We are adding a toy electric guitar without strings to our range for children from 18 months. Parents asked for one that makes music at the first touch and survives being carried about by the headstock.

1. Volume: 100,000 a year.
2. One hand picks any of five notes along the neck. A hand that only grips the neck from behind must not sound them.
3. The other hand plays a chord by slapping a surface at least 65 mm across, wherever it lands.
4. Two more controls start drums and backing tunes. A whammy control bends the sound while held.
5. No playing control needs more than 5 N. Any that move return by themselves.
6. Lights on the headstock answer the playing, with no bare lamp in reach.
7. One control sets off, quiet and loud.
8. It runs on AAA cells (IEC LR03, up to 10.5 x 44.5 mm). An adult changes them with a screwdriver, and the closure's fastener stays with the closure. A cell put in backwards must not make contact.
9. In the shop it plays only a short demonstration, until the buyer ends this at home without a tool.
10. At most 410 x 185 x 50 mm, and 330 g without cells.
11. At least three bright colours, none of which can be sucked or scratched off.
12. EN 71-1 for children under 36 months: nothing that stays on the toy comes off under a 90 N pull for 10 s or a 0.34 N m twist, nor after drops from 850 mm.
13. With the body held fast, the headstock bears 90 N up or down anywhere without cracking or parting.
14. Dry indoor use.
15. We mould plastics and assemble in house. Suppliers within reach do metal pressing, die casting, turning, springs, rubber, electronics, woodwork, textiles, film and foam.

The designer's answer:

**A child holds it by the wrong end**

The playing forces are small. The handling forces are not, so I start with those. The guitar comes out about 370 mm long, and the neck leaves the body some 175 mm before the head's tip. The 90 N of need 13 at that tip is 90 x 0.175 = 15.8 N m at the neck's root. The second hard case is a 90 N pull on whatever sticks out, which will be the whammy control.

Need 11 rules out paint, so the colour has to be in the plastic. One pair of shells over the whole length would be stiffest, but gives one colour a shell, or a multi-shot tool 370 mm long. I split the toy into body, tail and neck, each a pair of moulded ABS shells. The price is two joints that must carry load. Polypropylene is tougher, but at about two thirds of the stiffness the neck would bend half as far again. Walls are 2 mm. At 3 mm the shells, which are most of the mass, would grow by half and pass 330 g.

The tail reaches 17.5 mm into the body. Three of the body's eight screw posts pass through collars in it, so closing the body also locks the tail, without screws of its own. A sill ties the tail's open end together.

The neck rides over the body's top and is held there by four screws. Lifting the head tries to open the joint underneath, so the neck's back has a 3 mm tongue with an eye round a stout post of the body. Tongue and body face are about 26 mm apart, so the post sees roughly 15.8 / 0.026 = 600 N. Behind the eye I leave 7.5 mm of plastic. In a 2 mm tongue, two shear planes of 7.5 x 2 mm would carry 600 / 30 = 20 MPa, against about 24 MPa for ABS in shear. That margin is small, and a shorter end would use it up. At 3 mm they carry 600 / (2 x 7.5 x 3) = 13 MPa.

At the head, the openings for lamp cap and side cover interrupt the neck's side walls. Two of the five neck screws stand where those walls end, so that the deep front shell carries the head and not the shallow back.

**Five notes without five loose caps**

Five push keys would fit along the neck, but each needs a hole in the face that carries the bending, and each cap is a small part to be kept in. I sense touch through the closed wall instead. Five 14 mm square electrodes sit at 21.5 mm pitch on a board taped under the 2 mm face. A fingertip that covers one adds at most 8.85e-12 x 2.8 x 196e-6 / 0.002 = 2.4 pF. A palm behind the neck is at least 23 mm of air away, and the same sum gives under 0.1 pF, so a threshold can tell them apart. Fingers curled round the neck's sides come nearer, which the tests must cover. The fields need marking on the face; that artwork is not part of this design.

**A slap anywhere, and two buttons**

Touch sensing would also suit the chord, but a resting forearm would play it. So the strum pad moves. It is about 80 x 87 mm, and a single spring contact in the middle would let a slap at the rim merely tip it. Three silicone domes carry it, a central post guides it, and pillars stop it after 2 mm. The domes should fold at 0.9 N each, 2.7 N together. A carbon pill in each closes a contact on the main board after 1 mm, and three posts of the body back take the push on that board.

The two buttons use smaller domes, at an estimated 1.9 N. Their caps are 13.4 mm across, in bores 6.5 mm long that keep them from tipping. A loose cap could choke a child, so each has a 16.8 mm flange behind a 14 mm bore. The pad has a flange behind its window too.

**The whammy lever**

A lever on a pivot is what a child expects of an electric guitar. A sliding grip would need a long slot and could jam when pushed askew. The lever's 7 mm shaft turns in a moulded sleeve of the tail. An acetal cam on its end bends a leaf switch, which closes after about 8 of the 30 degrees. The bend is thus one fixed effect, not proportional to the swing; a potentiometer would give that, but a toddler gains little from it.

The spring is 1 mm stainless wire on a 12.6 mm mean diameter. With 3.5 working turns, legs included, its rate is 190,000 / (64 x 12.6 x 3.5) = 67 N mm/rad. Wound 40 degrees at rest and 70 at full swing, it gives 1.4 to 2.5 N at the paddle's middle, 33 mm out, and about 4.2 N at the paddle's inner edge.

A 90 N pull on the paddle pries the hub about its far rim, and the shaft's screw sees 90 x (33 + 11) / 11 = 360 N. A 3 x 16 screw has about 12 mm of full thread in the shaft, which makes 360 / (3.14 x 3 x 12) = 3.2 MPa. Pulled sideways, the lever stops on two pins 8.6 mm from the axis: 90 x 33 / 17.2 = 170 N on each, or 14 MPa in shear. The arm is the weak member. At 7 mm deep it would see 35 to 40 MPa at its root, against a yield of 42. It is therefore 9 mm deep at the hub, for about 40 x (7 / 9)² = 24 MPa, and cored by only one slot. The price is a higher hub and more sink.

**Cells under the pad**

Two AAA cells give 3.0 V when new, below the 3.3 V that I allow for the electronics, so I use three in series, 4.5 V. End to end they would need over 134 mm, and in the neck they would put metal behind the electrodes. Side by side they take a bay of 51 x 34 mm in the body. It sets the stack: roof at 16.4 mm, main board at 22.4 to 24, domes and pad above, the pad's top at 43.

A coil spring at each minus end gives 1.44 N/mm, squeezed by 2.2 mm on a 43.5 mm cell and 3.2 mm on one of 44.5: 3.2 to 4.6 N. Guards beside each plus contact let the cell's pip through but stop a flat end 0.4 mm short. The door has two hooks and one M3 screw, which a washer keeps captive.

**Sound, light and the shop**

A 27 mm, 8 ohm speaker sits in a ring behind three slots. I plan for 2.6 V at the peak, which is 2.6² / 16 = 0.42 W for a sine, under its 0.5 W. A square wave would double that, so the samples must not be clipped. Three lamps shine through a head cap of translucent polypropylene. The power knob moves a bought three-position slide switch over 4 mm. For the shop, a film tab holds a leaf switch open until it is pulled out.

**Making and closing it**

At 100,000 a year every shell and control earns a steel injection tool. I give the shells' outer walls 1 degree of draft or more, stand the bosses off the walls, and put most gates at seams or hidden edges. Domes are compression moulded onto their pills, contacts stamped and nickel plated, tab and foam cushion cut with steel-rule dies. Screws, insert, door washer, switches, speaker, pills and cells are bought. One size of screw, 2.6 x 8, does 35 joints.

Cap, cover and touch board go into the neck front. The body front is screwed to its root and the neck closed. Pad, knob and speaker follow from behind, then the finished tail. The main board slips 6 mm sideways under the neck's tongue and is screwed down. The back, with contacts, leaf switch and tab fitted, closes the body and traps tail and neck. Cells and door come last.

**Check against the brief**

- 1: the processes suit 100,000 a year; whether moulding and assembly, with 35 small screws a toy, keep pace must be worked out from their cycle times.
- 2: five notes, met; the touch threshold is to be tested with real hands.
- 3: about 74 mm at the narrowest, met; slaps at the corners are to be tested.
- 4, 6, 7: met in layout; sounds and lights are to be tested, and the voice chip's pinout still has to be checked.
- 5: the lever meets it on its paddle, with 4.2 N and a little friction at the inner edge; pushed on the arm beside the hub, it takes more. The domes' forces are to be tested, and with them that pad, buttons and lever return by themselves.
- 8: met for the screw and its washer, not shown for a reversed cell. The standard allows a flat pole only 4.3 mm across, which the guards' 5.4 mm opening would let in if it stood 0.4 mm proud. The opening must be narrowed as far as the cells' play allows, and the 0.4 mm guard gap is to be tried with several makes of cell.
- 9: met in layout; the demonstration itself is to be tested. The tab is a small part, and a toddler may get it before an adult throws it away. At packing, its bar is therefore passed end first through a 6 mm slot in the carton's card tray. It lies across the slot behind and stays there when the toy is lifted out. The tray holds the toy to within 2 mm, as the leaves close once the tab has slid 5.5 mm. The tray isn't drawn yet. Both are to be tried with packed samples.
- 10: 370 x 165 x 45 mm, met. I estimate 322 g with the leads and without cells, to be weighed.
- 11: orange, lime, teal and white, all in the plastic, met. The marking that the touch fields still need must be as fast; how to make it is open.
- 12: missed, for want of margin at the tail. With 90 N on the lever I estimate about 24 MPa at its root against a yield of 42, with small spots above, but about 41 MPa at one spot of the body front's rib over the tail. It may pass 10 s, but as a lasting load I would allow only 45 N. The rib must be thickened, by an amount still to be worked out. The twist puts only 340 / 17.2 = 20 N on each of the lever's pins. Pull and twist on pad, buttons, knob, cap, cover and panel have yet to be calculated. Drops are to be tested.
- 13: missed. I expect the head to move about 28 mm when lifted, small spots beside the root screws to yield, and the white strip between cap and cover to reach its yield when the tip alone is loaded. The strip and the plastic round those screws must be thickened before the test; how much is to be worked out, within the 8 g left, which the rib over the tail must share. I have no figures yet for the head pressed down; they are needed before release.
- 14: met; there are no seals.
- 15: met; we mould the plastic pieces, and contacts, springs, domes, boards, tab and cushion fall to the trades named.

I also accept uneven walls: 3.8 mm under the lever's hub, 3 mm at the neck's tongue, 2.7 mm at the neck back's sides, and a lever arm that may show a sink, the more so at 9 mm.

The model that follows doesn't have the thicker rib and neck front or the narrower guard openings yet. I won't release it for tooling until all three are settled.

design.py (build123d, millimetres) builds the pieces and their assembly, and ends with product, the parts list, where each made piece names the folder of its shop programs. Part 1 of 2:

FILE: design.py
"""Toddler's touch guitar: moulded body, tail and neck, five touch fields, a strum pad, two buttons and a whammy lever."""
from functools import cache
from math import acos, cos, degrees, radians, sin, tan

from build123d import *


# Mouldings
WALL, RIB, DRAFT, FINE_DRAFT = 2, 1.2, 1.5, 0.5
GAP, PLAY = 0.15, 0.3  # between fixed pieces; round moving ones
LIP_H = 1.5  # stepped lip at each seam
BOSS_D, PILOT_D, PILOT_DEPTH, SCREW_HOLE, WELL_D = 5.5, 2.1, 7.2, 2.9, 5.6  # for 2.6 x 8 thread-forming screws
SEAM = 16
BOARD, LEAD_HOLE = 1.6, 0.9

# Outlines, anticlockwise: a corner's x, y and radius, then the radius of the next side (0 straight, negative hollow)
BODY = ((-34.5, 2, 34, 225), (33, -46, 28, 360), (55, 55, 27, 390))
SLOPE_FOOT = ((-30, 1, 31, 400), (32, -45.5, 21, 480), (51, 51, 23, 430))
PLATEAU = ((-24.5, 1, 23, 400), (30.5, -38, 18, 400), (50, 47, 14, 170))
PAD = ((-28, 1, 17, 145), (9.5, -29, 12.5, 260), (20, 31.5, 14, 250))
TAIL = ((-80, 60.5, 29, 300), (-116, 10.5, -27, 80), (-90.5, -44, 29, 430), (0, -26.5, 10, 0), (12, 31, 12, 230))
FIELD = ((-81.5, 64.5, 11, 125), (-51.5, 53.5, 32.5, 0), (-12, 40, 4.5, 145))
PANEL = ((-91, -44.5, 16, 180), (-55.5, -40, 9.5, 170), (-75.5, -27.5, 13, 45))
NECK = ((20, -16, 8, 0), (176, -71, -50, 0), (231, -18.5, 22, 0), (242, -31.5, 8, 260), (194.5, 13.5, 14, 0), (170, 41, -20, 0), (20, 16, 8, 0))
CAP = ((200.5, 7, 12, 130), (232, -6.5, 21, 0), (243.5, -23.5, 4, 260), (203.5, 20.5, 4, 0))
COVER = ((180, -45, 5, 0), (205.5, -48, 6, 0), (208, -31, 6.5, 80), (183.5, -17, 7, 0))

# Body
LEDGE_Z, PLATEAU_Z, BODY_EDGE, BACK_EDGE = 31, 33.5, 5, 6
CEILING = PLATEAU_Z - WALL
BODY_JOINT = 22  # where bosses and wells meet
TAIL_PINS = ((-58, 3), (-38, -25), (-33, 30.5))  # case screws whose posts also pin the tail
ARCH_INSET, ARCH_ENDS = 10.4, ((-3, -51), (22, 58))  # a rib through these posts
NECK_PIN, NECK_PIN_D = (60, 0), WELL_D + 2 * WALL  # and the stouter one that traps the neck's tongue
BODY_SCREWS = (*TAIL_PINS, NECK_PIN, *ARCH_ENDS, (56, -29), (63, 66))
SLOTS_AT, SLOT_RADII, SLOT_W, SLOT_START, SLOT_ARC = (30, -37), (3, 8, 13), 1.4, -122, 111
WIRE_WINDOW, TAIL_FORK, BAY_FORK = (52, 0), (-52, 16), (26, 14)  # guide the wires

# Tail
TAIL_TOP, TAIL_BOTTOM, TAIL_EDGE = 26, 5, 8
TAIL_REACH, TAIL_SILL, TAIL_HOLE = 17.5, 13, 8.8  # into the body; a sill and collars round the posts stiffen its open end
FIELD_DEPTH, PANEL_T = 0.8, 1.5
RECESS_Z = TAIL_TOP - PANEL_T
TAIL_SCREWS = ((-88, 69), (-80, 25), (-28, 58))
PANEL_SCREWS = ((-96, -48), (-57, -42))
HORNS_Y, HORNS_ANGLE = 5.5, -12  # the panel's two horns end blunt behind the hub

# Neck: its seam and its back rise toward the head
NECK_TOP, NECK_EDGE, NECK_DRAFT, NECK_BACK, NECK_BACK_EDGE = 41.5, 6, 1, 5.5, 5
NECK_SEAM = Location((0, 0, 9), (0, -3, 0)) * Location((0.25, 0, 0))
NECK_CEILING, NECK_JOINT, NECK_RIM = NECK_TOP - WALL, 32, 2.7
CAP_TOP, CAP_EDGE = 45, 3
ROOT_TONGUE_L, ROOT_TONGUE_W, ROOT_TONGUE_T, TONGUE_REACH = 36, 24, 3, 13  # it reaches this far past its post's axis, as its eye takes the pull when the head is lifted
ROOT_SCREWS = ((40, 13), (55, 13), (36, -13), (50, -13))
NECK_SCREWS = ((85, 12.5), (85, -12.5), (184, 14), (170, -12.5), (235.5, -31.5))  # two stand where the front's side walls end at cap and cover, and carry the head
CAP_SCREWS, COVER_SCREW, CAP_JOINT = ((200, 13), (231, -17.5)), (188, -14.5), 35.5
COVER_LUG, LUG_FOOT = (COVER[3][0], COVER[3][1] + COVER[3][2]), NECK_CEILING - 2.5  # a lug under the cover's inner edge takes its gate
FIELD_X, FIELD_PITCH = 80.5, 21.5  # five touch fields
ELECTRODE, TAPE = (14, 14), 0.1  # elastic transfer tape keeps the air out between wall and neck board
BOARD_PINS, PIN_D, PIN_HOLE = ((113, -5), (188, 0)), 2, 2.4  # pins of the front place the neck board
BOARD_POSTS = [(FIELD_X + FIELD_PITCH * n, 0) for n in (0.5, 2.5, 4.5)]  # and posts of the back hold it up
LAMPS = ((206, 3), (213, -4), (220, -11))
NECK_BOARD = ((54, -8.5), (206, -8.5), (218, -20.5), (228, -10.5), (209, 8.5), (54, 8.5))

# Keys
STROKE = 2
DOME_D, PAD_DOME_D = 10, 12  # in silicone of 40 Shore A they fold at 1.9 N and 0.9 N
DOME_H, DOME_RIM, DOME_GAP, PRELOAD = 5, 1.6, 1.3, 0.3  # a key closes at half its stroke
LEG_D, LEG_BARB, LEG_TAIL, LEG_L = 1.4, 2, 1, 6
PILL_D, PILL_T, PILL_PROUD = 3, 0.5, 0.2
PAD_TOP, PAD_EDGE, FLANGE_W, FLANGE_T = 43, 3, 2, 1.5
PAD_DOMES, PAD_GUIDE, GUIDE_D = ((-30, 2), (8, -22), (15, 28)), (0, 2), 6
PAD_STOPS = ((-45, 1), (-7, -33), (25, 44.5))  # under its flange
BUTTONS_AT, BUTTON_PITCH, BUTTON_D, BUTTON_TOP = Vector(-62, 51), 20, 13.4, 30
SURROUND_W, SURROUND_TOP, BUTTON_FLANGE = 18, 27, 16.8
BUTTON_SEAT = 20.5  # the lower end of the collars that guide them
BUTTON_SIDES = ((-BUTTON_PITCH / 2, 0), (BUTTON_PITCH / 2, 0))
BUTTON_BOARD, BUTTON_BOARD_SCREWS = (54, 20), ((-23, 0), (23, 0))

# Whammy lever, about its pivot
PIVOT, SWING = Vector(-77, -24.5), 30
HUB_D, LEVER_TOP, ARM_TOP, LEVER_SEAM, ARM_BLEND = 22.6, 37, 35.5, 28, 1.5
ARM_ROOT, ARM_TAPER, ARM_HEADING = 26.5, 1, -60  # the underside falls toward the hub and is blended into it
ARM_CORE_AT, ARM_CORE, ARM_CORE_TOP = (3, -16.5), (8, 2), 30  # one slot cores the arm, which must bear a pull on the paddle
ARM = ((0.5, -6.5, 6.5, 26), (11.5, -24, 6, -15))
PADDLE_AT, PADDLE_ANGLE, PADDLE = (17, -28), -32, ((-5, -1.5, 8, 0), (5, -1.5, 8, 0), (5, 1.5, 8, 0), (-5, 1.5, 8, 0))
GROOVES, GROOVE_ANGLE = ((13.5, -26), (19.5, -29.5)), -82
SHAFT_D, SHAFT_FLAT, SHAFT_END, SLEEVE_D, SLEEVE_END = 7, 2.7, 12, 10.4, 15
SHAFT_PILOT, SHAFT_SCREW_HOLE = 2.4, 3.2  # for a 3 x 16 thread-forming screw
STOP_D, STOP_R, STOP_ANGLES = 4.4, 8.6, (15, 195)  # two pins under the hub run in slots of the tail, whose ends stop it
HUB_FLOOR_D, HUB_FLOOR_T = 26, 3.8  # the tail is thicker under the hub
CAM_D, CAM_TOP, CAM_BOTTOM, FINGER_R, FINGER_ANGLE, FINGER_W = 11, SLEEVE_END - 0.2, 10.2, 10.5, 35, 3
PEG_R, PEG_ANGLE, PEG_D, POST_R, POST_ANGLE = 12, 300, 3, 14, 140  # the spring's legs bear on a peg of the cam and a post of the tail
WIRE_D, COIL_R, COIL_PITCH, COIL_Z, LEGS, SPRING_PRELOAD = 1, 6.3, 1.2, 16, (11, 13), 40
COIL_START = PEG_ANGLE + degrees(acos((COIL_R + (WIRE_D + PEG_D) / 2) / PEG_R))
COIL_WRAP = round(4 * 360 + POST_ANGLE - degrees(acos((COIL_R + (WIRE_D + BOSS_D) / 2 + 0.05) / POST_R)) - COIL_START)
LEAF_BEND, LEAF_GAP = 1.5, 0.3  # the finger wipes along the leaf: the switch closes after 8 degrees, and the bend then hardly grows
LEVER_SWITCH_AT = PIVOT + (FINGER_R + FINGER_W / 2 - LEAF_BEND, 18.5, CAM_TOP - 3.3)

# Power switch
SWITCH_AT, SWITCH_TRAVEL, KNOB_D, KNOB_TOP = Vector(47, 38.5), 4, 7, 40.5
KNOB_PLATE = (17, 10)  # runs between two rails
SWITCH_BODY, STEM = (13, 6.5, 4), 2  # SS-23 slide switch
SWITCH_PINS = [(x, y) for y in (-1.25, 1.25) for x in (4, 2, -2, -4)] + [(6.1, 0), (-6.1, 0)]  # each pole: loud, common, quiet, off; then two frame legs

# Battery bay for three AAA cells (IEC LR03: 10.5 across, 43.5 to 44.5 long, its pip 3.8 across at most and 0.8 high at least, its flat pole 4.3 across at least)
BAY_AT, CELL_L, CELL_PITCH, CELL_Z = Vector(5, 5), 44.3, 11, 9
CELL_ROWS = ((-CELL_PITCH, 1), (0, -1), (CELL_PITCH, 1))  # each cell's y, and the way that its plus end points
STRIP, CONTACT_W, CONTACT_H, DIMPLE_D, DIMPLE_H = 0.3, 9, 10.4, 1.6, 0.8  # contact plates
TAG_W, LINK_TAG, TERMINAL_TAG = 3, 2.5, 5.5  # their tags are bent over the bay's end walls
CELL_SPRING_D, CELL_SPRING_WIRE, CELL_SPRING_COILS, CELL_SPRING_FREE, CELL_SPRING_L = 4.3, 0.45, 5, 8.5, 5.5  # 3.2 N on the shortest cell, 4.6 N on the longest
BAY_L, BAY_W, BAY_ROOF = CELL_L + 2 * STRIP + DIMPLE_H + CELL_SPRING_L, 3 * CELL_PITCH + 0.8, 14.4
GROOVE, CHANNEL = 1.6, 0.6  # the plates' edges slide in grooves, which a rib behind each dimple narrows to a channel
GUARD, GUARD_GAP = 0.9, 5.4  # the grooves' front walls let a cell's pip reach its dimple, but keep its flat end 0.4 off
DOOR_L, DOOR_W, DOOR_X, DOOR_SCREW, HOOKS_Y, HOOK_W = 72, 40, 4, (34.5, 0), (-10, 10), 8  # from the bay's middle
DOOR_HINGE = DOOR_X - DOOR_L / 2
DOOR_SEAT, WASHER_D, WASHER, INSERT = 2.5, 6, 0.5, 4  # an M3 heat-set insert, as long as it is wide
DOOR_SCREW_L, DOOR_THREAD_L, WAIST_D = 10, 3.5, 2.3  # the thread leaves the insert 0.5 before it meets the washer
CUP_TOP, INSERT_Z = 2 * WALL + WASHER, DOOR_SEAT + DOOR_SCREW_L - INSERT

# Main board, speaker and demonstration switch
MAIN_BOARD = ((-30, 2, 9, 0), (8, -22, 9, 0), (42, -20, 5, 0), (51, 38.5, 6, 0), (15, 29, 9, 0))
MAIN_TOP, MAIN_SCREWS, GUIDE_HOLE = 24, ((42, -20), (49, 22)), 10.5  # it is screwed to the front
MAIN_RESTS = ((-17, 2), (10, -10), (17, 20))  # posts of the back take the push on the pad
SPEAKER_AT, SPEAKER_D, SPEAKER_SEAT, SPEAKER_H = Vector(34, -46.5), 27, 28, 5
CLAMP_SPAN, CLAMP_W, CLAMP_ANGLE = 39, 8, 15
CUSHION_D, CUSHION_T, CUSHION_SQUEEZE = 8, 3, 1
CLAMP_Z = SPEAKER_SEAT - SPEAKER_H - CUSHION_T + CUSHION_SQUEEZE
DEMO_AT = Vector(9, -39, 8.3)
FOOT, FOOT_PITCH, FOOT_HOLE, LEAF = (12, 5, 2.5), 7, 2.7, 0.2  # of both leaf switches

# Pull tab
TAB_T, TAB_Z, TAB_Y, TAB_IN, TAB_R, TAB_BEND = 0.3, 2.6, -70, 19, 3, 84
TAB_W = 3
TAB_RISE, TAB_LEAN, TAB_BAR = 21, 15, (19, 4.5)

# Solder points of the wires on each board
NECK_NETS = ("T1", "T2", "T3", "T4", "T5", "LAMP", "GND")
MAIN_PADS = {"neck": [(39, -7.5 + 2.5 * i) for i in range(7)], "cells": [(33, 35.5), (30, 35.5)], "speaker": [(50, 14), (50, 11.5)], "demo": [(19, -21), (22, -20)],
             "buttons": [(-14, 13), (-11.5, 14.5), (-9, 16)], "lever": [(-15, -8), (-12.5, -9.5)]}
NECK_PADS = [(58, -6 + 2 * i) for i in range(7)]
BUTTON_PADS = [(-2.5, -7.5), (0, -7.5), (2.5, -7.5)]

UP = (Align.CENTER, Align.CENTER, Align.MIN)
DOWN = (Align.CENTER, Align.CENTER, Align.MAX)


def polar(radius, angle):
    return Vector(radius * cos(radians(angle)), radius * sin(radians(angle)))


def outline(rows, inset=0):
    """A face bounded by round corners and the sides that run tangent to them."""
    sides = []
    for (x, y, r, side), (x2, y2, r2, _) in zip(rows, rows[1:] + rows[:1]):
        a, b = Vector(x, y), Vector(x2, y2)
        span, along = (b - a).length, (b - a).normalized()
        if side:
            turn = degrees(acos(((side - r) ** 2 + span**2 - (side - r2) ** 2) / (2 * (side - r) * span)))
            centre = a + along.rotate(Axis.Z, turn) * (side - r)
            out, out2 = (a - centre) / (side - r), (b - centre) / (side - r2)
        else:
            out = out2 = along.rotate(Axis.Z, -degrees(acos((r - r2) / span)))
        sides.append((a + out * (r - inset), out.rotate(Axis.Z, 90), b + out2 * (r2 - inset), out2.rotate(Axis.Z, 90), side))
    edges = []
    for (start, way, end, way_on, side), following in zip(sides, sides[1:] + sides[:1]):
        edges += [Edge.make_tangent_arc(start, way, end) if side else Edge.make_line(start, end), Edge.make_tangent_arc(end, way_on, following[0])]
    return Face(Wire(edges))


def box_rows(length, width, radius):
    x, y = length / 2 - radius, width / 2 - radius
    return ((-x, -y, radius, 0), (x, -y, radius, 0), (x, y, radius, 0), (-x, y, radius, 0))


def slot_rows(length, width):
    return (((width - length) / 2, 0, width / 2, 0), ((length - width) / 2, 0, width / 2, 0))


@cache
def tub(rows, start, end, edge=0, inset=0, taper=DRAFT):
    """An outline (or a diameter) drawn from one height to another with draft, its far edge rounded."""
    plane = Plane.XY.offset(start)
    with BuildPart() as p:
        with BuildSketch(plane):
            add(outline(rows, inset)) if isinstance(rows, tuple) else Circle(rows / 2 - inset)
        extrude(amount=abs(end - start))
        if taper:
            draft(p.faces().sort_by(Axis.Z)[1:-1], plane, taper)
        if edge:
            fillet(p.faces().sort_by(Axis.Z)[-1].edges(), edge)
    return p.part if end > start else p.part.mirror(plane)


def post(diameter, tip, root, taper=FINE_DRAFT, edge=0):
    """A round post that has this diameter at its tip and thickens toward its root."""
    return tub(diameter + 2 * abs(root - tip) * tan(radians(taper)), root, tip, edge, taper=taper)


def at(points, shape):
    return [Pos(*point) * shape for point in points]


def pilots(points, mouth):
    return at(points, tub(PILOT_D, mouth, mouth + PILOT_DEPTH, taper=FINE_DRAFT))


def well(joint, floor):
    """The tube of a back that carries a screw's head up to a boss."""
    return post(WELL_D + 2 * RIB, joint, floor, 1)


def pillar(top):
    """A blind tube on the floor of the body."""
    return post(WELL_D + 2 * RIB, top, WALL - 0.5) - post(WELL_D - 0.4, WALL, top)


def wire_fork(root, tip, bottom):
    """A slotted rib: wires that run along X are pressed into it and fixed with hot melt."""
    return Rot(0, 0, 90) * (tub(slot_rows(7, 1.4), root, tip, taper=FINE_DRAFT) - tub(box_rows(1.1, 3, 0.1), tip, bottom, taper=FINE_DRAFT))


def well_bore(joint):
    return post(WELL_D, joint - WALL, -1, 1) + tub(SCREW_HOLE, joint - WALL, joint, taper=0)


def lip(rows, z, more=0, rim=WALL):
    """The ridge on a back's rim; a little larger, the step for it in the front."""
    return tub(rows, z, z + LIP_H + more, inset=rim / 2 + 0.05 - more, taper=0) - tub(rows, z, z + LIP_H + more, inset=rim + 5 * more, taper=0)


# Each shell's form: with inset 0 its outside, with WALL its room
@cache
def body_top(inset=0):
    with BuildPart() as p:
        add(tub(BODY, SEAM, LEDGE_Z - inset, BODY_EDGE - inset, inset))
        loft([Pos(0, 0, LEDGE_Z - inset) * outline(SLOPE_FOOT), Pos(0, 0, PLATEAU_Z - inset) * outline(PLATEAU, -inset / 2)], ruled=True)
    return p.part


def body_bottom(inset=0):
    return tub(BODY, SEAM, inset, BACK_EDGE - inset, inset)


def tail_top(inset=0):
    return tub(TAIL, SEAM, TAIL_TOP - inset, TAIL_EDGE - inset, inset)


def tail_bottom(inset=0):
    return tub(TAIL, SEAM, TAIL_BOTTOM + inset, TAIL_EDGE - inset, inset)


def tail_end(way):
    return tub(BODY, SEAM - 3 * way, SEAM + 13 * way, inset=TAIL_REACH)


def tail_notch(way):
    """The opening in the body's wall that grips the tail."""
    return tub(TAIL, SEAM, TAIL_TOP if way > 0 else TAIL_BOTTOM, TAIL_EDGE, -GAP) - tub(BODY, 0, LEDGE_Z, inset=BACK_EDGE + 0.5, taper=0)


def tail_arch(root, tip):
    """A rib beside the body's wall, from post to post, that stiffens the opening and clamps the tail."""
    start, end = map(Vector, ARCH_ENDS)
    ring = tub(BODY, root, tip, inset=ARCH_INSET, taper=FINE_DRAFT) - tub(BODY, tip, root, inset=ARCH_INSET + RIB, taper=FINE_DRAFT)
    return ring.split(Plane(start, z_dir=(end - start).rotate(Axis.Z, 90)))


def neck_top(inset=0):
    return tub(NECK, 8, NECK_TOP - inset, NECK_EDGE - inset, inset - 0.2, NECK_DRAFT)


def neck_bottom(inset=0):
    return NECK_SEAM * tub(NECK, 0, inset - NECK_BACK, NECK_BACK_EDGE - inset, inset, 5)


def neck_seam_z(x):
    return (NECK_SEAM * Pos(x, 0)).position.Z


def under_neck():
    return NECK_SEAM * Solid.make_box(500, 300, 60, Plane((-100, -150, -60)))


def neck_root(inset=0):
    """The neck ends against the strum pad."""
    return tub(PAD, PAD_TOP, CEILING - 1, inset=-0.6 - inset, taper=NECK_DRAFT)


def neck_saddle():
    """The neck's walls ride over the body."""
    return body_top(-GAP) + tub(BODY, 0, SEAM, inset=-GAP, taper=0)


def cap_form(inset=0, top=CAP_TOP, edge=CAP_EDGE):
    return tub(CAP, 16, top - inset, max(edge - inset, 0) if edge else 0, inset - 0.4, NECK_DRAFT)


def cover_form(inset=0):
    return tub(COVER, 12, CAP_TOP, inset=inset - 0.4, taper=NECK_DRAFT)


def head_notches():
    return [cap_form(-PLAY, edge=0), cover_form(-GAP)]


def clamp_screws():
    return [SPEAKER_AT + polar(CLAMP_SPAN / 2, CLAMP_ANGLE + turn) for turn in (0, 180)]


def foot_screws(switch):
    return [(switch.X + side * FOOT_PITCH / 2, switch.Y) for side in (-1, 1)]

@cache
def make_body_front():
    with BuildPart() as p:
        add(body_top())
        bosses = at(BODY_SCREWS, post(BOSS_D, BODY_JOINT, PLATEAU_Z)) + at(clamp_screws(), post(BOSS_D, CLAMP_Z, PLATEAU_Z)) + at(MAIN_SCREWS, post(BOSS_D, MAIN_TOP, PLATEAU_Z))
        rails = at([SWITCH_AT + (0, side * (KNOB_PLATE[1] / 2 + PLAY + RIB / 2)) for side in (-1, 1)], tub(slot_rows(KNOB_PLATE[0], RIB), PLATEAU_Z, CEILING - WALL, taper=FINE_DRAFT))
        speaker_ring = post(SPEAKER_D + 2 * RIB, SPEAKER_SEAT - 2, PLATEAU_Z) - [post(SPEAKER_D + 0.2, SPEAKER_SEAT, SEAM), post(SPEAKER_D - 2.4, PLATEAU_Z, SEAM)]
        add(body_top(WALL) - [*bosses, *rails, tail_arch(LEDGE_Z + 1, TAIL_TOP), Pos(SPEAKER_AT) * speaker_ring], mode=Mode.SUBTRACT)
        add([lip(BODY, SEAM, 0.1), tail_notch(1)], mode=Mode.SUBTRACT)
        cores = at([*BODY_SCREWS, *clamp_screws(), *MAIN_SCREWS], tub(PILOT_D, CLAMP_Z, PLATEAU_Z, taper=FINE_DRAFT))
        add([core & body_top(WALL) for core in cores], mode=Mode.SUBTRACT)
        with BuildSketch(Plane.XY.offset(PLATEAU_Z)):
            add(outline(PAD, -PLAY))
            for radius in SLOT_RADII:
                SlotArc(Edge.make_circle(radius, Plane(SLOTS_AT), SLOT_START, SLOT_START + SLOT_ARC), SLOT_W)
            with Locations(SWITCH_AT):
                SlotOverall(KNOB_D + SWITCH_TRAVEL, KNOB_D + 2 * PLAY)
            with Locations(WIRE_WINDOW):
                SlotOverall(18, 7, rotation=90)
            with Locations(*ROOT_SCREWS):
                Circle(SCREW_HOLE / 2)
        extrude(amount=-WALL - 0.5, mode=Mode.SUBTRACT)
    return p.part


def bay_end(end, y):
    """On an end wall of the bay at the height of the cells' axes, with Y up and Z toward the cells."""
    return Plane(BAY_AT + (end * BAY_L / 2, y, CELL_Z), (0, -end, 0), (-end, 0, 0)).location


LINKS, TERMINALS = ((1, -CELL_PITCH / 2), (-1, CELL_PITCH / 2)), ((-1, -CELL_PITCH), (1, CELL_PITCH))

@cache
def battery_hollow():
    """Bay with its grooves and polarity signs, door recess, and the pocket for the door's cup with the hole for its insert."""
    pocket = lambda length, width: tub(box_rows(length, width, 0.25), WALL, BAY_ROOF, taper=FINE_DRAFT)
    guard = BAY_L / 2 - CHANNEL
    with BuildPart() as p:
        add(pocket(2 * (guard - GUARD), BAY_W))
        for places, width in ((LINKS, CONTACT_W + CELL_PITCH), (TERMINALS, CONTACT_W)):
            add(at([(end * (guard + GROOVE / 2), y) for end, y in places], pocket(GROOVE, width + 0.6)))
            add(at([(end * (BAY_L / 2 - 0.25), y) for end, y in places], tub(box_rows(0.5, TAG_W + 0.4, 0.1), BAY_ROOF, BAY_ROOF + WALL, taper=0)))
        add(at([(0, y) for y, _ in CELL_ROWS], pocket(2 * guard + GROOVE, GUARD_GAP)))
        add(at([(end * (BAY_L / 2 + 1), y) for y, _ in CELL_ROWS for end in (-1, 1)], tub(box_rows(2, 2.2, 0.25), BAY_ROOF, WALL, taper=FINE_DRAFT)), mode=Mode.SUBTRACT)
        add(at([(0, y) for y in (-CELL_PITCH / 2, CELL_PITCH / 2)], tub(slot_rows(40, 1.6), BAY_ROOF, BAY_ROOF - 3)), mode=Mode.SUBTRACT)  # ribs keep the cells in line
        for y, way in CELL_ROWS:
            with Locations([Location((end * way * CELL_L / 3, y, BAY_ROOF), turn) for end, turn in ((1, 0), (1, 90), (-1, 90))]):
                Box(5, RIB, 0.4, align=UP)
        add(Pos(DOOR_X, 0) * tub(box_rows(DOOR_L, DOOR_W, 3), -1, WALL, inset=-0.2, taper=0))
        with Locations(DOOR_SCREW):
            add([tub(9.6, WALL, CUP_TOP), post(INSERT + 0.6, INSERT_Z, CUP_TOP), tub(INSERT, INSERT_Z, INSERT_Z + INSERT + 1.5, taper=0)])
    return Pos(BAY_AT) * p.part


def tab_window():
    return Pos(DEMO_AT.X, TAB_Y + 3) * tub(box_rows(TAB_W + 2, 10, 0.5), -1, 4)


def tongue_notch():
    return NECK_SEAM * Pos(74, 0) * tub(box_rows(16, ROOT_TONGUE_W + 0.8, 0.5), 10, -NECK_BACK)


@cache
def make_body_back():
    roof = BAY_ROOF + WALL
    with BuildPart() as p:
        add(body_bottom())
        add(body_bottom(WALL), mode=Mode.SUBTRACT)
        add(lip(BODY, SEAM))
        add([tail_notch(-1), Pos(0, 0, 3) * tail_notch(-1), tongue_notch()], mode=Mode.SUBTRACT)
        add(at(BODY_SCREWS, well(BODY_JOINT, WALL - 0.5)) + [Pos(NECK_PIN) * post(NECK_PIN_D, BODY_JOINT, WALL - 0.5, 1), tail_arch(WALL - 0.5, TAIL_BOTTOM)])
        with Locations(BAY_AT):
            add(Pos(DOOR_X, 0) * tub(box_rows(DOOR_L, DOOR_W, 3), 1, 2 * WALL, inset=-0.2 - WALL))
            add(tub(box_rows(BAY_L + 2 * (GROOVE - CHANNEL), BAY_W, 0.5), WALL, roof, 1, -WALL, FINE_DRAFT))
            add(at([DOOR_SCREW], tub(13, WALL, CUP_TOP + WALL)) + at([DOOR_SCREW], tub(8.6, WALL, INSERT_Z + INSERT + 3)))
        add(at(MAIN_RESTS, post(BOSS_D, MAIN_TOP - BOARD, roof - 1)) + [Pos(BAY_FORK) * Rot(0, 0, 90) * wire_fork(roof - 1, roof + 4.5, roof + 1.5)])
        add(Pos(PAD_GUIDE) * post(GUIDE_D + 3.2, CEILING - 3, roof - 1, edge=0.8))
        add(at(PAD_STOPS, pillar(CEILING - FLANGE_T - STROKE)))
        add(at(foot_screws(DEMO_AT), post(BOSS_D, DEMO_AT.Z, WALL - 0.5)))
        add(at(foot_screws(DEMO_AT), tub(PILOT_D, DEMO_AT.Z, WALL, taper=FINE_DRAFT)), mode=Mode.SUBTRACT)
        add([battery_hollow(), tab_window(), *at(BODY_SCREWS, well_bore(BODY_JOINT))], mode=Mode.SUBTRACT)
        add(at(MAIN_RESTS, post(BOSS_D - 2 * RIB, roof, MAIN_TOP)) + [Pos(PAD_GUIDE) * post(GUIDE_D + 0.5, roof, CEILING)], mode=Mode.SUBTRACT)
        with Locations([BAY_AT + (DOOR_HINGE + 0.15, y, WALL) for y in HOOKS_Y]):
            Box(6.3, HOOK_W + 0.6, 3, align=UP, mode=Mode.SUBTRACT)
    return p.part


def panel_form(inset, start, end):
    return tub(PANEL, start, end, inset=inset, taper=0) + Pos(PIVOT) * tub(HUB_D, start, end, inset=inset - 0.2, taper=0)


def button_places():
    return [BUTTONS_AT + side for side in BUTTON_SIDES]


def sleeve_bore():
    return Pos(PIVOT) * post(SHAFT_D + 0.35, SLEEVE_END, TAIL_TOP + 1)


def button_bores():
    return at(button_places(), tub(BUTTON_D + 2 * PLAY, BUTTON_SEAT - 1, SURROUND_TOP + 1, taper=FINE_DRAFT))


@cache
def make_tail_front():
    ceiling, board_screws = TAIL_TOP - WALL, [BUTTONS_AT + screw for screw in BUTTON_BOARD_SCREWS]
    with BuildPart() as p:
        add(tail_top())
        add(tail_top(WALL) - [tub(FIELD, ceiling - FIELD_DEPTH, ceiling, inset=-1, taper=0), panel_form(-WALL, RECESS_Z - WALL, ceiling),
                              Pos(PIVOT) * tub(HUB_FLOOR_D, RECESS_Z - WALL, RECESS_Z - HUB_FLOOR_T, taper=0)], mode=Mode.SUBTRACT)
        add([lip(TAIL, SEAM, 0.1), tail_end(1), panel_form(-GAP, RECESS_Z, TAIL_TOP)], mode=Mode.SUBTRACT)
        add(tub(FIELD, TAIL_TOP, TAIL_TOP - FIELD_DEPTH, inset=-0.4, taper=55) - tub(BODY, SEAM, LEDGE_Z, taper=0), mode=Mode.SUBTRACT)
        add(Pos(BUTTONS_AT) * tub(slot_rows(BUTTON_PITCH + SURROUND_W, SURROUND_W), ceiling, SURROUND_TOP, 1.2))
        add(at([*TAIL_SCREWS, *board_screws], post(BOSS_D, SEAM, ceiling + 0.5)))
        add(at(button_places(), post(BUTTON_FLANGE, BUTTON_SEAT, ceiling)) + [Pos(TAIL_FORK) * wire_fork(ceiling + 0.2, 13, 18.5)])
        add(Pos(BUTTONS_AT) * tub(slot_rows(5.6, RIB), ceiling, BUTTON_SEAT - 3.8, taper=FINE_DRAFT))  # keys the buttons
        spring_post, switch_screws, switch_seat = PIVOT + polar(POST_R, POST_ANGLE), foot_screws(LEVER_SWITCH_AT), LEVER_SWITCH_AT.Z + FOOT[2]
        add([Pos(PIVOT) * post(SLEEVE_D, SLEEVE_END, ceiling - 0.5), *at([spring_post], post(BOSS_D, SEAM, ceiling + 0.2)), *at(switch_screws, post(BOSS_D, switch_seat, ceiling + 0.2))])
        add([sleeve_bore(), *button_bores(), *pilots(board_screws, SEAM)], mode=Mode.SUBTRACT)
        add(at([*TAIL_SCREWS, spring_post], tub(PILOT_D, SEAM, ceiling, taper=FINE_DRAFT)) + at(switch_screws, tub(PILOT_D, switch_seat, ceiling, taper=FINE_DRAFT)), mode=Mode.SUBTRACT)
        with BuildSketch(Plane.XY.offset(RECESS_Z)):
            short = degrees(PLAY / STOP_R)  # the pins meet the ends of their slots
            for angle in STOP_ANGLES:
                SlotArc(Edge.make_circle(STOP_R, Plane(PIVOT), angle - SWING + short, angle - short), STOP_D + 2 * PLAY)
        extrude(amount=-HUB_FLOOR_T, mode=Mode.SUBTRACT)
        add(at(PANEL_SCREWS + TAIL_PINS, tub(BOSS_D + 0.35, ceiling - WALL, TAIL_TOP, taper=0)), mode=Mode.SUBTRACT)
    return p.part


@cache
def make_tail_back():
    with BuildPart() as p:
        add(tail_bottom())
        add(tail_bottom(WALL), mode=Mode.SUBTRACT)
        add(lip(TAIL, SEAM))
        add(at(TAIL_SCREWS + PANEL_SCREWS, well(SEAM, TAIL_BOTTOM + 1.5)))
        add([tub(BODY, TAIL_BOTTOM, TAIL_SILL, inset=TAIL_REACH - RIB) & tail_bottom(WALL / 2), *at(TAIL_PINS, post(TAIL_HOLE + 2 * WALL, TAIL_SILL, TAIL_BOTTOM + 1))])
        add([tail_end(-1), *at(TAIL_SCREWS + PANEL_SCREWS, well_bore(SEAM)), *at(TAIL_PINS, post(TAIL_HOLE, TAIL_BOTTOM, SEAM))], mode=Mode.SUBTRACT)
    return p.part


@cache
def make_lever_panel():
    with BuildPart() as p:
        with BuildSketch(Plane.XY.offset(RECESS_Z)):
            add(outline(PANEL))
            with Locations(PIVOT + (0, HORNS_Y)):
                Rectangle(2 * HUB_D, HUB_D, align=(Align.CENTER, Align.MIN), rotation=HORNS_ANGLE, mode=Mode.SUBTRACT)
        extrude(amount=PANEL_T)
        with Locations(PIVOT + (0, 0, TAIL_TOP)):
            CounterSinkHole(HUB_D / 2 + PLAY, HUB_D / 2 + PLAY + 0.5, counter_sink_angle=90)  # the broken edge clears the blend under the arm
        add(at(PANEL_SCREWS, post(BOSS_D, SEAM, RECESS_Z)))
        add(at(PANEL_SCREWS, tub(PILOT_D, SEAM, RECESS_Z, taper=FINE_DRAFT)), mode=Mode.SUBTRACT)
    return p.part


@cache
def neck_shell():
    with BuildPart() as p:
        add(neck_top())
        add([neck_top(WALL) - neck_root(WALL), neck_root(), under_neck(), NECK_SEAM * lip(NECK, 0, 0.1, NECK_RIM)], mode=Mode.SUBTRACT)
    return p.part


@cache
def make_neck_front():
    with BuildPart() as p:
        add(neck_shell())
        add([neck_saddle(), *head_notches()], mode=Mode.SUBTRACT)
        add(at(NECK_SCREWS, post(BOSS_D, NECK_JOINT, NECK_CEILING + 0.3)) + at(ROOT_SCREWS, post(BOSS_D, PLATEAU_Z, NECK_CEILING + 0.3)))
        add(at(BOARD_PINS, post(PIN_D, NECK_CEILING - 3, NECK_CEILING + 0.3, edge=0.6)))
        add(pilots(NECK_SCREWS, NECK_JOINT) + pilots(ROOT_SCREWS, PLATEAU_Z - 0.6), mode=Mode.SUBTRACT)
    return p.part


@cache
def make_head_cover():
    with BuildPart() as p:
        add(neck_shell() & cover_form())
        add(Pos(COVER_SCREW) * post(BOSS_D, NECK_JOINT, NECK_CEILING + 0.3))
        add(Pos(COVER_LUG) * tub(box_rows(4, 3, 0.5), NECK_CEILING + 0.3, LUG_FOOT, taper=FINE_DRAFT) & cover_form())
        add(pilots([COVER_SCREW], NECK_JOINT), mode=Mode.SUBTRACT)
    return p.part


@cache
def make_head_cap():
    with BuildPart() as p:
        add(cap_form())
        add([cap_form(WALL), neck_top(WALL), under_neck()], mode=Mode.SUBTRACT)
        add(at(CAP_SCREWS, post(BOSS_D, CAP_JOINT, CAP_TOP - 1.5)))
        add(pilots(CAP_SCREWS, CAP_JOINT), mode=Mode.SUBTRACT)
    return p.part


NECK_WELLS = [(screw, NECK_JOINT) for screw in (*NECK_SCREWS, COVER_SCREW)] + [(screw, CAP_JOINT) for screw in CAP_SCREWS]


def neck_tongue():
    return NECK_SEAM * Pos(NECK_PIN[0] - TONGUE_REACH + ROOT_TONGUE_L / 2, 0) * tub(box_rows(ROOT_TONGUE_L, ROOT_TONGUE_W, 5), ROOT_TONGUE_T - NECK_BACK, -NECK_BACK, taper=0)


@cache
def make_neck_back():
    with BuildPart() as p:
        add(neck_bottom())
        add(NECK_SEAM * tub(NECK, 0, WALL - NECK_BACK, NECK_BACK_EDGE - WALL, NECK_RIM, 5), mode=Mode.SUBTRACT)
        add(NECK_SEAM * lip(NECK, 0, rim=NECK_RIM) - head_notches()[0])
        add([Pos(screw) * well(joint, neck_seam_z(screw[0]) - NECK_BACK + 1.5) for screw, joint in NECK_WELLS])
        for x, y in BOARD_POSTS:
            floor = neck_seam_z(x) - NECK_BACK + WALL
            add(Pos(x, y) * (well(NECK_CEILING - TAPE - BOARD, floor - 0.5) - post(WELL_D - 0.4, floor, NECK_CEILING)))
        add(tub(BODY, 0, LEDGE_Z, inset=-GAP, taper=0), mode=Mode.SUBTRACT)
        add(neck_tongue())
        add([Pos(NECK_PIN) * tub(NECK_PIN_D + 0.7, 0, SEAM, taper=0), *(Pos(screw) * well_bore(joint) for screw, joint in NECK_WELLS)], mode=Mode.SUBTRACT)
    return p.part


@cache
def make_strum_pad():
    flange = CEILING - FLANGE_T
    with BuildPart() as p:
        add([tub(PAD, CEILING, PAD_TOP, PAD_EDGE), tub(PAD, flange, CEILING, inset=-FLANGE_W, taper=0)])
        add(tub(PAD, flange, PAD_TOP - WALL, PAD_EDGE - WALL, WALL), mode=Mode.SUBTRACT)
        add(at(PAD_DOMES, post(5, MAIN_TOP + DOME_H - PRELOAD, PAD_TOP - 1)) + [Pos(PAD_GUIDE) * post(GUIDE_D, BAY_ROOF + WALL + STROKE + PLAY, PAD_TOP - 1, edge=0.9)])
        add(at(PAD_DOMES, post(2.4, PAD_TOP - WALL, MAIN_TOP)) + [Pos(PAD_GUIDE) * post(3.2, PAD_TOP - WALL, SEAM)], mode=Mode.SUBTRACT)
    return p.part


@cache
def make_button():
    """On its board's face. The skirt lands on the board; the notch in the flange keeps the icon upright."""
    seat, top = BUTTON_SEAT - SEAM, BUTTON_TOP - SEAM
    with BuildPart() as p:
        add([tub(BUTTON_D + 0.1, seat, top, 0.8, taper=FINE_DRAFT), tub(BUTTON_FLANGE, seat - RIB, seat, taper=0), tub(BUTTON_D + 0.3, seat - RIB, STROKE, taper=1)])
        add(tub(DOME_D + 0.8, STROKE, top - 1.6, taper=FINE_DRAFT), mode=Mode.SUBTRACT)
        add(post(4.4, DOME_H - PRELOAD, top - 1))
        add(post(2, top - 1.6, 0), mode=Mode.SUBTRACT)
        with Locations((BUTTON_PITCH / 2, 0, seat)):
            Box(6, RIB + 0.5, 2 * RIB, mode=Mode.SUBTRACT)
    return p.part


def dome_vent(diameter):
    return Pos(0, diameter / 2) * tub(box_rows(1, 4, 0.2), 0, 0.3, taper=0)


def dome_legs(diameter, points=((0, 0),)):
    return [(x + side * (diameter - DOME_RIM) / 2, y) for x, y in points for side in (-1, 1)]


def dome(diameter):
    """Base ring, folding web, and a plunger moulded onto the carbon pill. Each leg's thin tail drops through the board and is pulled until its barb is out."""
    rim, foot = diameter / 2 - DOME_RIM, DOME_GAP + PILL_PROUD
    with BuildPart() as p:
        with BuildSketch(Plane.XZ):
            Polygon((0, foot), (2, foot), (2, 2.7), (rim, 0.7), (rim, 0), (diameter / 2, 0), (diameter / 2, 1), (rim + 0.5, 1), (2.5, 3), (2.4, DOME_H), (0, DOME_H), align=None)
        revolve()
        leg = revolved((0, 0), (0, -LEG_L), (LEG_TAIL / 2, -LEG_L), (LEG_TAIL / 2, -BOARD - 1.5), (LEG_BARB / 2, -BOARD - 0.3), (LEG_BARB / 2, -BOARD), (LEG_D / 2, -BOARD), (LEG_D / 2, 0))
        add(at(dome_legs(diameter), leg))
        add([dome_vent(diameter), make_carbon_pill()], mode=Mode.SUBTRACT)
    return p.part

@cache
def make_key_dome():
    return dome(DOME_D)


@cache
def make_pad_dome():
    return dome(PAD_DOME_D)


def lever_form(inset=0):
    """Hub and paddle; with an inset, the hollows under them."""
    start, top = (RECESS_Z if inset else LEVER_SEAM), LEVER_TOP - 1.3 * inset
    return [tub(HUB_D, start, top, 4 - inset, inset), Location(PADDLE_AT, PADDLE_ANGLE) * tub(PADDLE, start, top, 5.5 - inset, inset)]


def arm_core():
    return Location(ARM_CORE_AT, ARM_HEADING) * tub(slot_rows(*ARM_CORE), TAIL_TOP, ARM_CORE_TOP, 0.6)

@cache
def make_whammy_lever():
    hub, paddle = lever_form()
    hub_room, paddle_room = lever_form(WALL)
    with BuildPart() as p:
        add(paddle)
        add(tub(ARM, LEVER_SEAM, ARM_TOP, 3.8))
        fillet(p.edges(Select.NEW).filter_by_position(Axis.Z, LEVER_SEAM + 0.1, LEVER_TOP), ARM_BLEND)
        extrude(p.faces().sort_by(Axis.Z)[0], WALL)
        split(bisect_by=Plane(Rot(0, 0, ARM_HEADING) * Pos(HUB_D / 2, 0, ARM_ROOT) * Rot(0, -ARM_TAPER, 0)))
        fillet(p.faces().sort_by(Axis.Z)[0].edges(), 0.6)
        add(hub + tub(HUB_D, LEVER_SEAM, RECESS_Z + 0.2, taper=3))
        fillet(p.edges(Select.NEW), ARM_BLEND)
        stops, roof = [polar(STOP_R, angle) for angle in STOP_ANGLES], LEVER_TOP - 1.3 * WALL
        rib = tub(slot_rows(HUB_D, WALL), LEVER_TOP, RECESS_Z - 1, taper=FINE_DRAFT)  # three of them carry the arm on across the hub
        pockets = hub_room - [Rot(0, 0, STOP_ANGLES[0]) * place * rib for place in (Pos(), *(Location((x, 0), 90) for x in (-4, 0, 4)))]
        add([pocket.fillet(0.7, pocket.edges() - pocket.faces().sort_by(Axis.Z)[0].edges()) for pocket in pockets.solids()], mode=Mode.SUBTRACT)
        ribs = [Location(PADDLE_AT, PADDLE_ANGLE) * Pos(0, y) * tub(slot_rows(26, 1.5), roof, ARM_ROOT, taper=FINE_DRAFT) for y in (-2.5, 2.5)]
        add([paddle_room - ribs, arm_core()], mode=Mode.SUBTRACT)
        add(at(stops, tub(STOP_D, RECESS_Z, RECESS_Z - WALL, taper=0)) + at(stops, post(STOP_D, RECESS_Z, roof)))
        add(at(stops, tub(1.8, RECESS_Z - WALL, roof - 1, taper=FINE_DRAFT)), mode=Mode.SUBTRACT)
        add(tub(9.4, LEVER_TOP + 0.2, LEVER_TOP - 0.8, 0.8, taper=25), mode=Mode.SUBTRACT)  # dimple
        fillet(p.faces().sort_by(Axis.Z)[-2:].sort_by_distance((0, 0, LEVER_TOP))[0].inner_wires()[0].edges(), 1)
        for groove in GROOVES:
            add(Location(groove, GROOVE_ANGLE) * tub(slot_rows(10, 4), LEVER_TOP + 0.6, LEVER_TOP - 1, 1.5), mode=Mode.SUBTRACT)
        add(post(SHAFT_D, SHAFT_END, LEVER_TOP - WALL, edge=0.5))
        with Locations((0, SHAFT_FLAT + 1, CAM_TOP)):
            Box(SHAFT_D + 1, 2, 4, align=DOWN, mode=Mode.SUBTRACT)
        add(tub(SHAFT_PILOT + 0.1, SHAFT_END, LEVER_SEAM, taper=FINE_DRAFT), mode=Mode.SUBTRACT)
    return p.part


@cache
def make_lever_cam():
    """One arm is the finger for the switch, the other carries a peg for the spring."""
    with BuildPart() as p:
        add(tub(CAM_D, CAM_TOP, CAM_BOTTOM, taper=FINE_DRAFT))
        for reach, angle in ((FINGER_R, FINGER_ANGLE), (PEG_R + 0.5, PEG_ANGLE)):
            add(Location(polar(reach / 2, angle), angle) * tub(slot_rows(reach + FINGER_W, FINGER_W), CAM_TOP, SHAFT_END - 0.5, taper=FINE_DRAFT))
        add(Pos(polar(PEG_R, PEG_ANGLE)) * tub(PEG_D, CAM_TOP, CAM_TOP + 5, 1, taper=FINE_DRAFT))
        with BuildSketch(Plane.XY.offset(SHAFT_END)):
            Circle(SHAFT_D / 2 + 0.1)
            with Locations((0, SHAFT_FLAT + 1.05)):
                Rectangle(SHAFT_D, 2, mode=Mode.SUBTRACT)
        extrude(amount=4, mode=Mode.SUBTRACT)
        add(tub(SHAFT_SCREW_HOLE, CAM_BOTTOM, CAM_TOP, taper=0), mode=Mode.SUBTRACT)
    return p.part


def spring_path():
    coil = Edge.make_helix(COIL_PITCH, COIL_PITCH * COIL_WRAP / 360, COIL_R).moved(Location((0, 0, COIL_Z), COIL_START))
    return Wire([Edge.make_line(coil @ 0 - polar(LEGS[0], COIL_START + 90), coil @ 0), coil, Edge.make_line(coil @ 1, coil @ 1 + polar(LEGS[1], COIL_START + COIL_WRAP + 90))])


@cache
def make_lever_spring():
    path = spring_path()
    with BuildPart() as p:
        with BuildSketch(Plane(path @ 0, z_dir=path % 0)):
            Circle(WIRE_D / 2)
        sweep(path=path)
    return p.part


@cache
def make_switch_knob():
    with BuildPart() as p:
        plate, mouth = CEILING - FLANGE_T, MAIN_TOP + SWITCH_BODY[2] + 0.2
        add([tub(box_rows(*KNOB_PLATE, 1), plate, CEILING - PLAY, taper=0), tub(KNOB_D, CEILING - PLAY, KNOB_TOP, 3.2, taper=FINE_DRAFT), tub(KNOB_D, plate, mouth)])
        add(tub(box_rows(STEM + 0.5, STEM + 0.7, 0.2), mouth, KNOB_TOP - WALL, taper=FINE_DRAFT), mode=Mode.SUBTRACT)  # its play lets the case stop the knob before the stem is loaded
        add(tub(5, mouth, plate, taper=35), mode=Mode.SUBTRACT)  # a funnel finds the stem
    return p.part


@cache
def make_speaker_clamp():
    with BuildPart() as p:
        add(tub(slot_rows(CLAMP_SPAN + CLAMP_W, CLAMP_W), -WALL, 0))
        add(at([(0, y) for y in (-2.6, 2.6)], tub(slot_rows(CLAMP_SPAN - 8, RIB), -1, -2 * WALL)))
        with GridLocations(CLAMP_SPAN, 0, 2, 1):
            Hole(SCREW_HOLE / 2)
    return p.part


@cache
def make_speaker_cushion():
    with BuildPart() as p:
        Cylinder(CUSHION_D / 2, CUSHION_T, align=UP)
    return p.part


@cache
def make_battery_door():
    with BuildPart() as p:
        add(Pos(DOOR_X, 0) * tub(box_rows(DOOR_L, DOOR_W, 3), WALL, 0))
        with Locations([(DOOR_HINGE - 0.5, y, WALL) for y in HOOKS_Y]):
            Box(4, HOOK_W, 1.5, align=UP)
        add(at([(x, 0) for x in (-12, 12)], Rot(0, 0, 90) * tub(slot_rows(BAY_W - 4, RIB), 1, CELL_Z - 5.3)))  # ribs keep the cells up
        with Locations(DOOR_SCREW):
            add(tub(9.2, 1, CUP_TOP))
            add([tub(6.2, 0, DOOR_SEAT), tub(3.2, 0, CUP_TOP, taper=0), tub(WASHER_D - 0.05, CUP_TOP - WASHER, CUP_TOP, taper=0)], mode=Mode.SUBTRACT)
    return p.part


def contact_outline(dimples, tag):
    """A plate, and a tag that stands this far out of the bay's roof."""
    x, top = max(dimples) + CONTACT_W / 2, BAY_ROOF - CELL_Z
    right = [(x - 0.6, top - CONTACT_H), (x, top - CONTACT_H + 0.6), (x, top - 0.6), (x - 0.6, top), (TAG_W / 2, top), (TAG_W / 2, top + WALL + tag)]
    return right + [(-u, v) for u, v in reversed(right)]


def contact(dimples, tag, bent=True):
    """Each dimple meets a cell's pip or centres a spring."""
    with BuildPart() as p:
        with BuildSketch():
            Polygon(*contact_outline(dimples, 0 if bent else tag), align=None)
        extrude(amount=STRIP)
        with Locations([(x, 0, STRIP) for x in dimples]):
            Cone(DIMPLE_D / 2 + DIMPLE_H, DIMPLE_D / 2, DIMPLE_H, align=UP)
        with Locations([(x, 0) for x in dimples]):
            Cone(DIMPLE_D / 2 + DIMPLE_H, DIMPLE_D / 2, DIMPLE_H, align=UP, mode=Mode.SUBTRACT)
        if bent:
            with Locations((0, BAY_ROOF + WALL - CELL_Z, STRIP)):
                Box(TAG_W, STRIP, tag, align=(Align.CENTER, Align.MIN, Align.MAX))
            fillet(p.edges().filter_by(Axis.X).group_by(Axis.Y)[-1].sort_by(Axis.Z)[-1], 0.9 * STRIP)
    return p.part


@cache
def make_cell_link():
    return contact((-CELL_PITCH / 2, CELL_PITCH / 2), LINK_TAG)


@cache
def make_cell_terminal():
    return contact((0,), TERMINAL_TAG)


@cache
def make_cell_spring():
    with BuildPart() as p:
        Cylinder(CELL_SPRING_D / 2, CELL_SPRING_L, align=UP)
        Hole(CELL_SPRING_D / 2 - CELL_SPRING_WIRE)
    return p.part


def tab_outline():
    """The part that stands up: a leaning stem and a bar to pull it by."""
    with BuildSketch() as s:
        Polygon((-TAB_W / 2, 0), (TAB_W / 2, 0), (TAB_W / 2 + 0.6, 1), (TAB_LEAN + TAB_W / 2 + 0.6, TAB_RISE), (TAB_LEAN - TAB_W / 2, TAB_RISE), (-TAB_W / 2, 1), align=None)
        with Locations((TAB_LEAN + 4, TAB_RISE)):
            SlotOverall(*TAB_BAR)
    return s.sketch


@cache
def make_pull_tab():
    """It runs along -Y, from where it leaves the body."""
    with BuildPart() as p:
        with BuildSketch(Plane.YZ):
            with BuildLine():
                run = Line((TAB_IN, TAB_T / 2), (0, TAB_T / 2))
                JernArc(run @ 1, (-1, 0), TAB_R + TAB_T / 2, -TAB_BEND)
            trace(line_width=TAB_T)
        extrude(amount=TAB_W / 2, both=True)
        with BuildSketch(Plane(Pos(0, 0, TAB_R + TAB_T) * Rot(180 - TAB_BEND, 0, 0) * Pos(0, 0, TAB_R))):
            add(tab_outline())
        extrude(amount=TAB_T)
    return p.part


def board(face, *holes):
    with BuildPart() as p:
        with BuildSketch():
            add(face)
            for diameter, points in holes:
                with Locations(*points):
                    Circle(diameter / 2, mode=Mode.SUBTRACT)
        extrude(amount=BOARD)
    return p.part


@cache
def make_main_board():
    return board(outline(MAIN_BOARD), (SCREW_HOLE, MAIN_SCREWS), (LEG_D, dome_legs(PAD_DOME_D, PAD_DOMES)), (GUIDE_HOLE, [PAD_GUIDE]), (LEAD_HOLE, [SWITCH_AT + pin for pin in SWITCH_PINS]))


@cache
def make_neck_board():
    return board(Face(Wire.make_polygon(NECK_BOARD)), (PIN_HOLE, BOARD_PINS))


@cache
def make_button_board():
    return board(outline(box_rows(*BUTTON_BOARD, 2)), (SCREW_HOLE, BUTTON_BOARD_SCREWS), (LEG_D, dome_legs(DOME_D, BUTTON_SIDES)))


# Bought parts
def revolved(*points):
    with BuildPart() as p:
        with BuildSketch(Plane.XZ):
            Polygon(*points, align=None)
        revolve()
    return p.part


def screw(profile, head):
    with BuildPart() as p:
        add(revolved(*profile))
        with Locations((0, 0, head)):
            for turn in (0, 90):
                Box(2.6, 0.6, 1.2, rotation=(0, 0, turn), align=DOWN, mode=Mode.SUBTRACT)
    return p.part


@cache
def make_screw():
    return screw([(0, -8), (0.25, -8), (1.3, -5.9), (1.3, 0), (2.45, 0), (2.45, 1.25), (1.65, 2.15), (0, 2.15)], 2.15)


def make_lever_screw():
    return screw([(0, -16), (0.3, -16), (1.5, -13.6), (1.5, 0), (2.85, 0), (2.85, 1.45), (1.9, 2.5), (0, 2.5)], 2.5)


def make_door_screw():
    """Threaded only at its tip."""
    tip, shoulder = -DOOR_SCREW_L, DOOR_THREAD_L - DOOR_SCREW_L
    return screw([(0, tip), (1.15, tip), (1.5, tip + 0.35), (1.5, shoulder), (WAIST_D / 2, shoulder), (WAIST_D / 2, 0), (2.8, 0), (2.8, 1.1), (1.6, 2.4), (0, 2.4)], 2.4)


def make_door_insert():
    return revolved((1.5, 0), (1.5, -INSERT), (INSERT / 2, -INSERT), (INSERT / 2, 0))


def make_door_washer():
    """The screw's thread is forced through it once; then it rides on the waist and keeps the screw in the door."""
    return revolved((WAIST_D / 2, 0), (WASHER_D / 2, 0), (WASHER_D / 2, WASHER), (WAIST_D / 2, WASHER))


@cache
def make_carbon_pill():
    return revolved((0, DOME_GAP), (PILL_D / 2, DOME_GAP), (PILL_D / 2, DOME_GAP + PILL_T), (0, DOME_GAP + PILL_T))


@cache
def make_cell():
    return revolved((0, 0), (4.75, 0), (5.15, 0.5), (5.15, 42.6), (4.75, 43.1), (1.85, 43.1), (1.85, CELL_L), (0, CELL_L))


def make_speaker():
    r = SPEAKER_D / 2
    return revolved((0, -SPEAKER_H), (6.5, -SPEAKER_H), (6.5, -3), (r - 1, -2.2), (r, -2.2), (r, 0), (r - 1.5, 0), (r - 1.5, -0.6), (4, -1.6), (0, -0.8))


def make_slide_switch():
    with BuildPart() as p:
        Box(*SWITCH_BODY, align=UP)
        with Locations((0, 0, SWITCH_BODY[2])):
            Box(STEM + SWITCH_TRAVEL, STEM + 0.2, 2, align=DOWN, mode=Mode.SUBTRACT)
        with Locations(SWITCH_PINS):
            Box(0.6, 0.4, 3, align=DOWN)
    return p.part


def make_switch_stem():
    with BuildPart() as p:
        with Locations((0, 0, SWITCH_BODY[2] - 2)):
            Box(STEM, STEM, 6, align=UP)
    return p.part


def leaf_switch(pieces):
    """A plastic foot with two screw holes and two solder tags, and what points from it to -Y, each given by x, z and its size."""
    with BuildPart() as p:
        Box(*FOOT, align=UP)
        with Locations([(x, FOOT[1] / 2, FOOT[2] / 2) for x in (-1, 1)]):
            Box(LEAF, 6, 1.6)
        for x, z, size in pieces:
            with Locations((x, -FOOT[1] / 2, z)):
                Box(*size, align=(Align.CENTER, Align.MAX, Align.CENTER))
        with GridLocations(FOOT_PITCH, 0, 2, 1):
            Hole(FOOT_HOLE / 2)
    return p.part


def make_demo_switch():
    """A lug carries the two leaves down to the pull tab."""
    low = TAB_Z - DEMO_AT.Z - 2 * LEAF
    lug = (0, (low + FOOT[2]) / 2, (2.6, 3, FOOT[2] - low))
    return leaf_switch([lug, *((0, TAB_Z - DEMO_AT.Z + z, (2.6, 15, LEAF)) for z in (-LEAF / 2, TAB_T + LEAF / 2))])  # drawn held apart; they close when the tab is out


def make_lever_switch():
    return leaf_switch([(1.5 * LEAF + LEAF_GAP, FOOT[2] / 2, (LEAF, 10.5, FOOT[2] - 0.4))])


def make_lever_leaf():
    with BuildPart() as p:
        with Locations((0, -FOOT[1] / 2, FOOT[2] / 2)):
            Box(LEAF, 18, FOOT[2] - 0.4, align=(Align.MIN, Align.MAX, Align.CENTER))
    return p.part
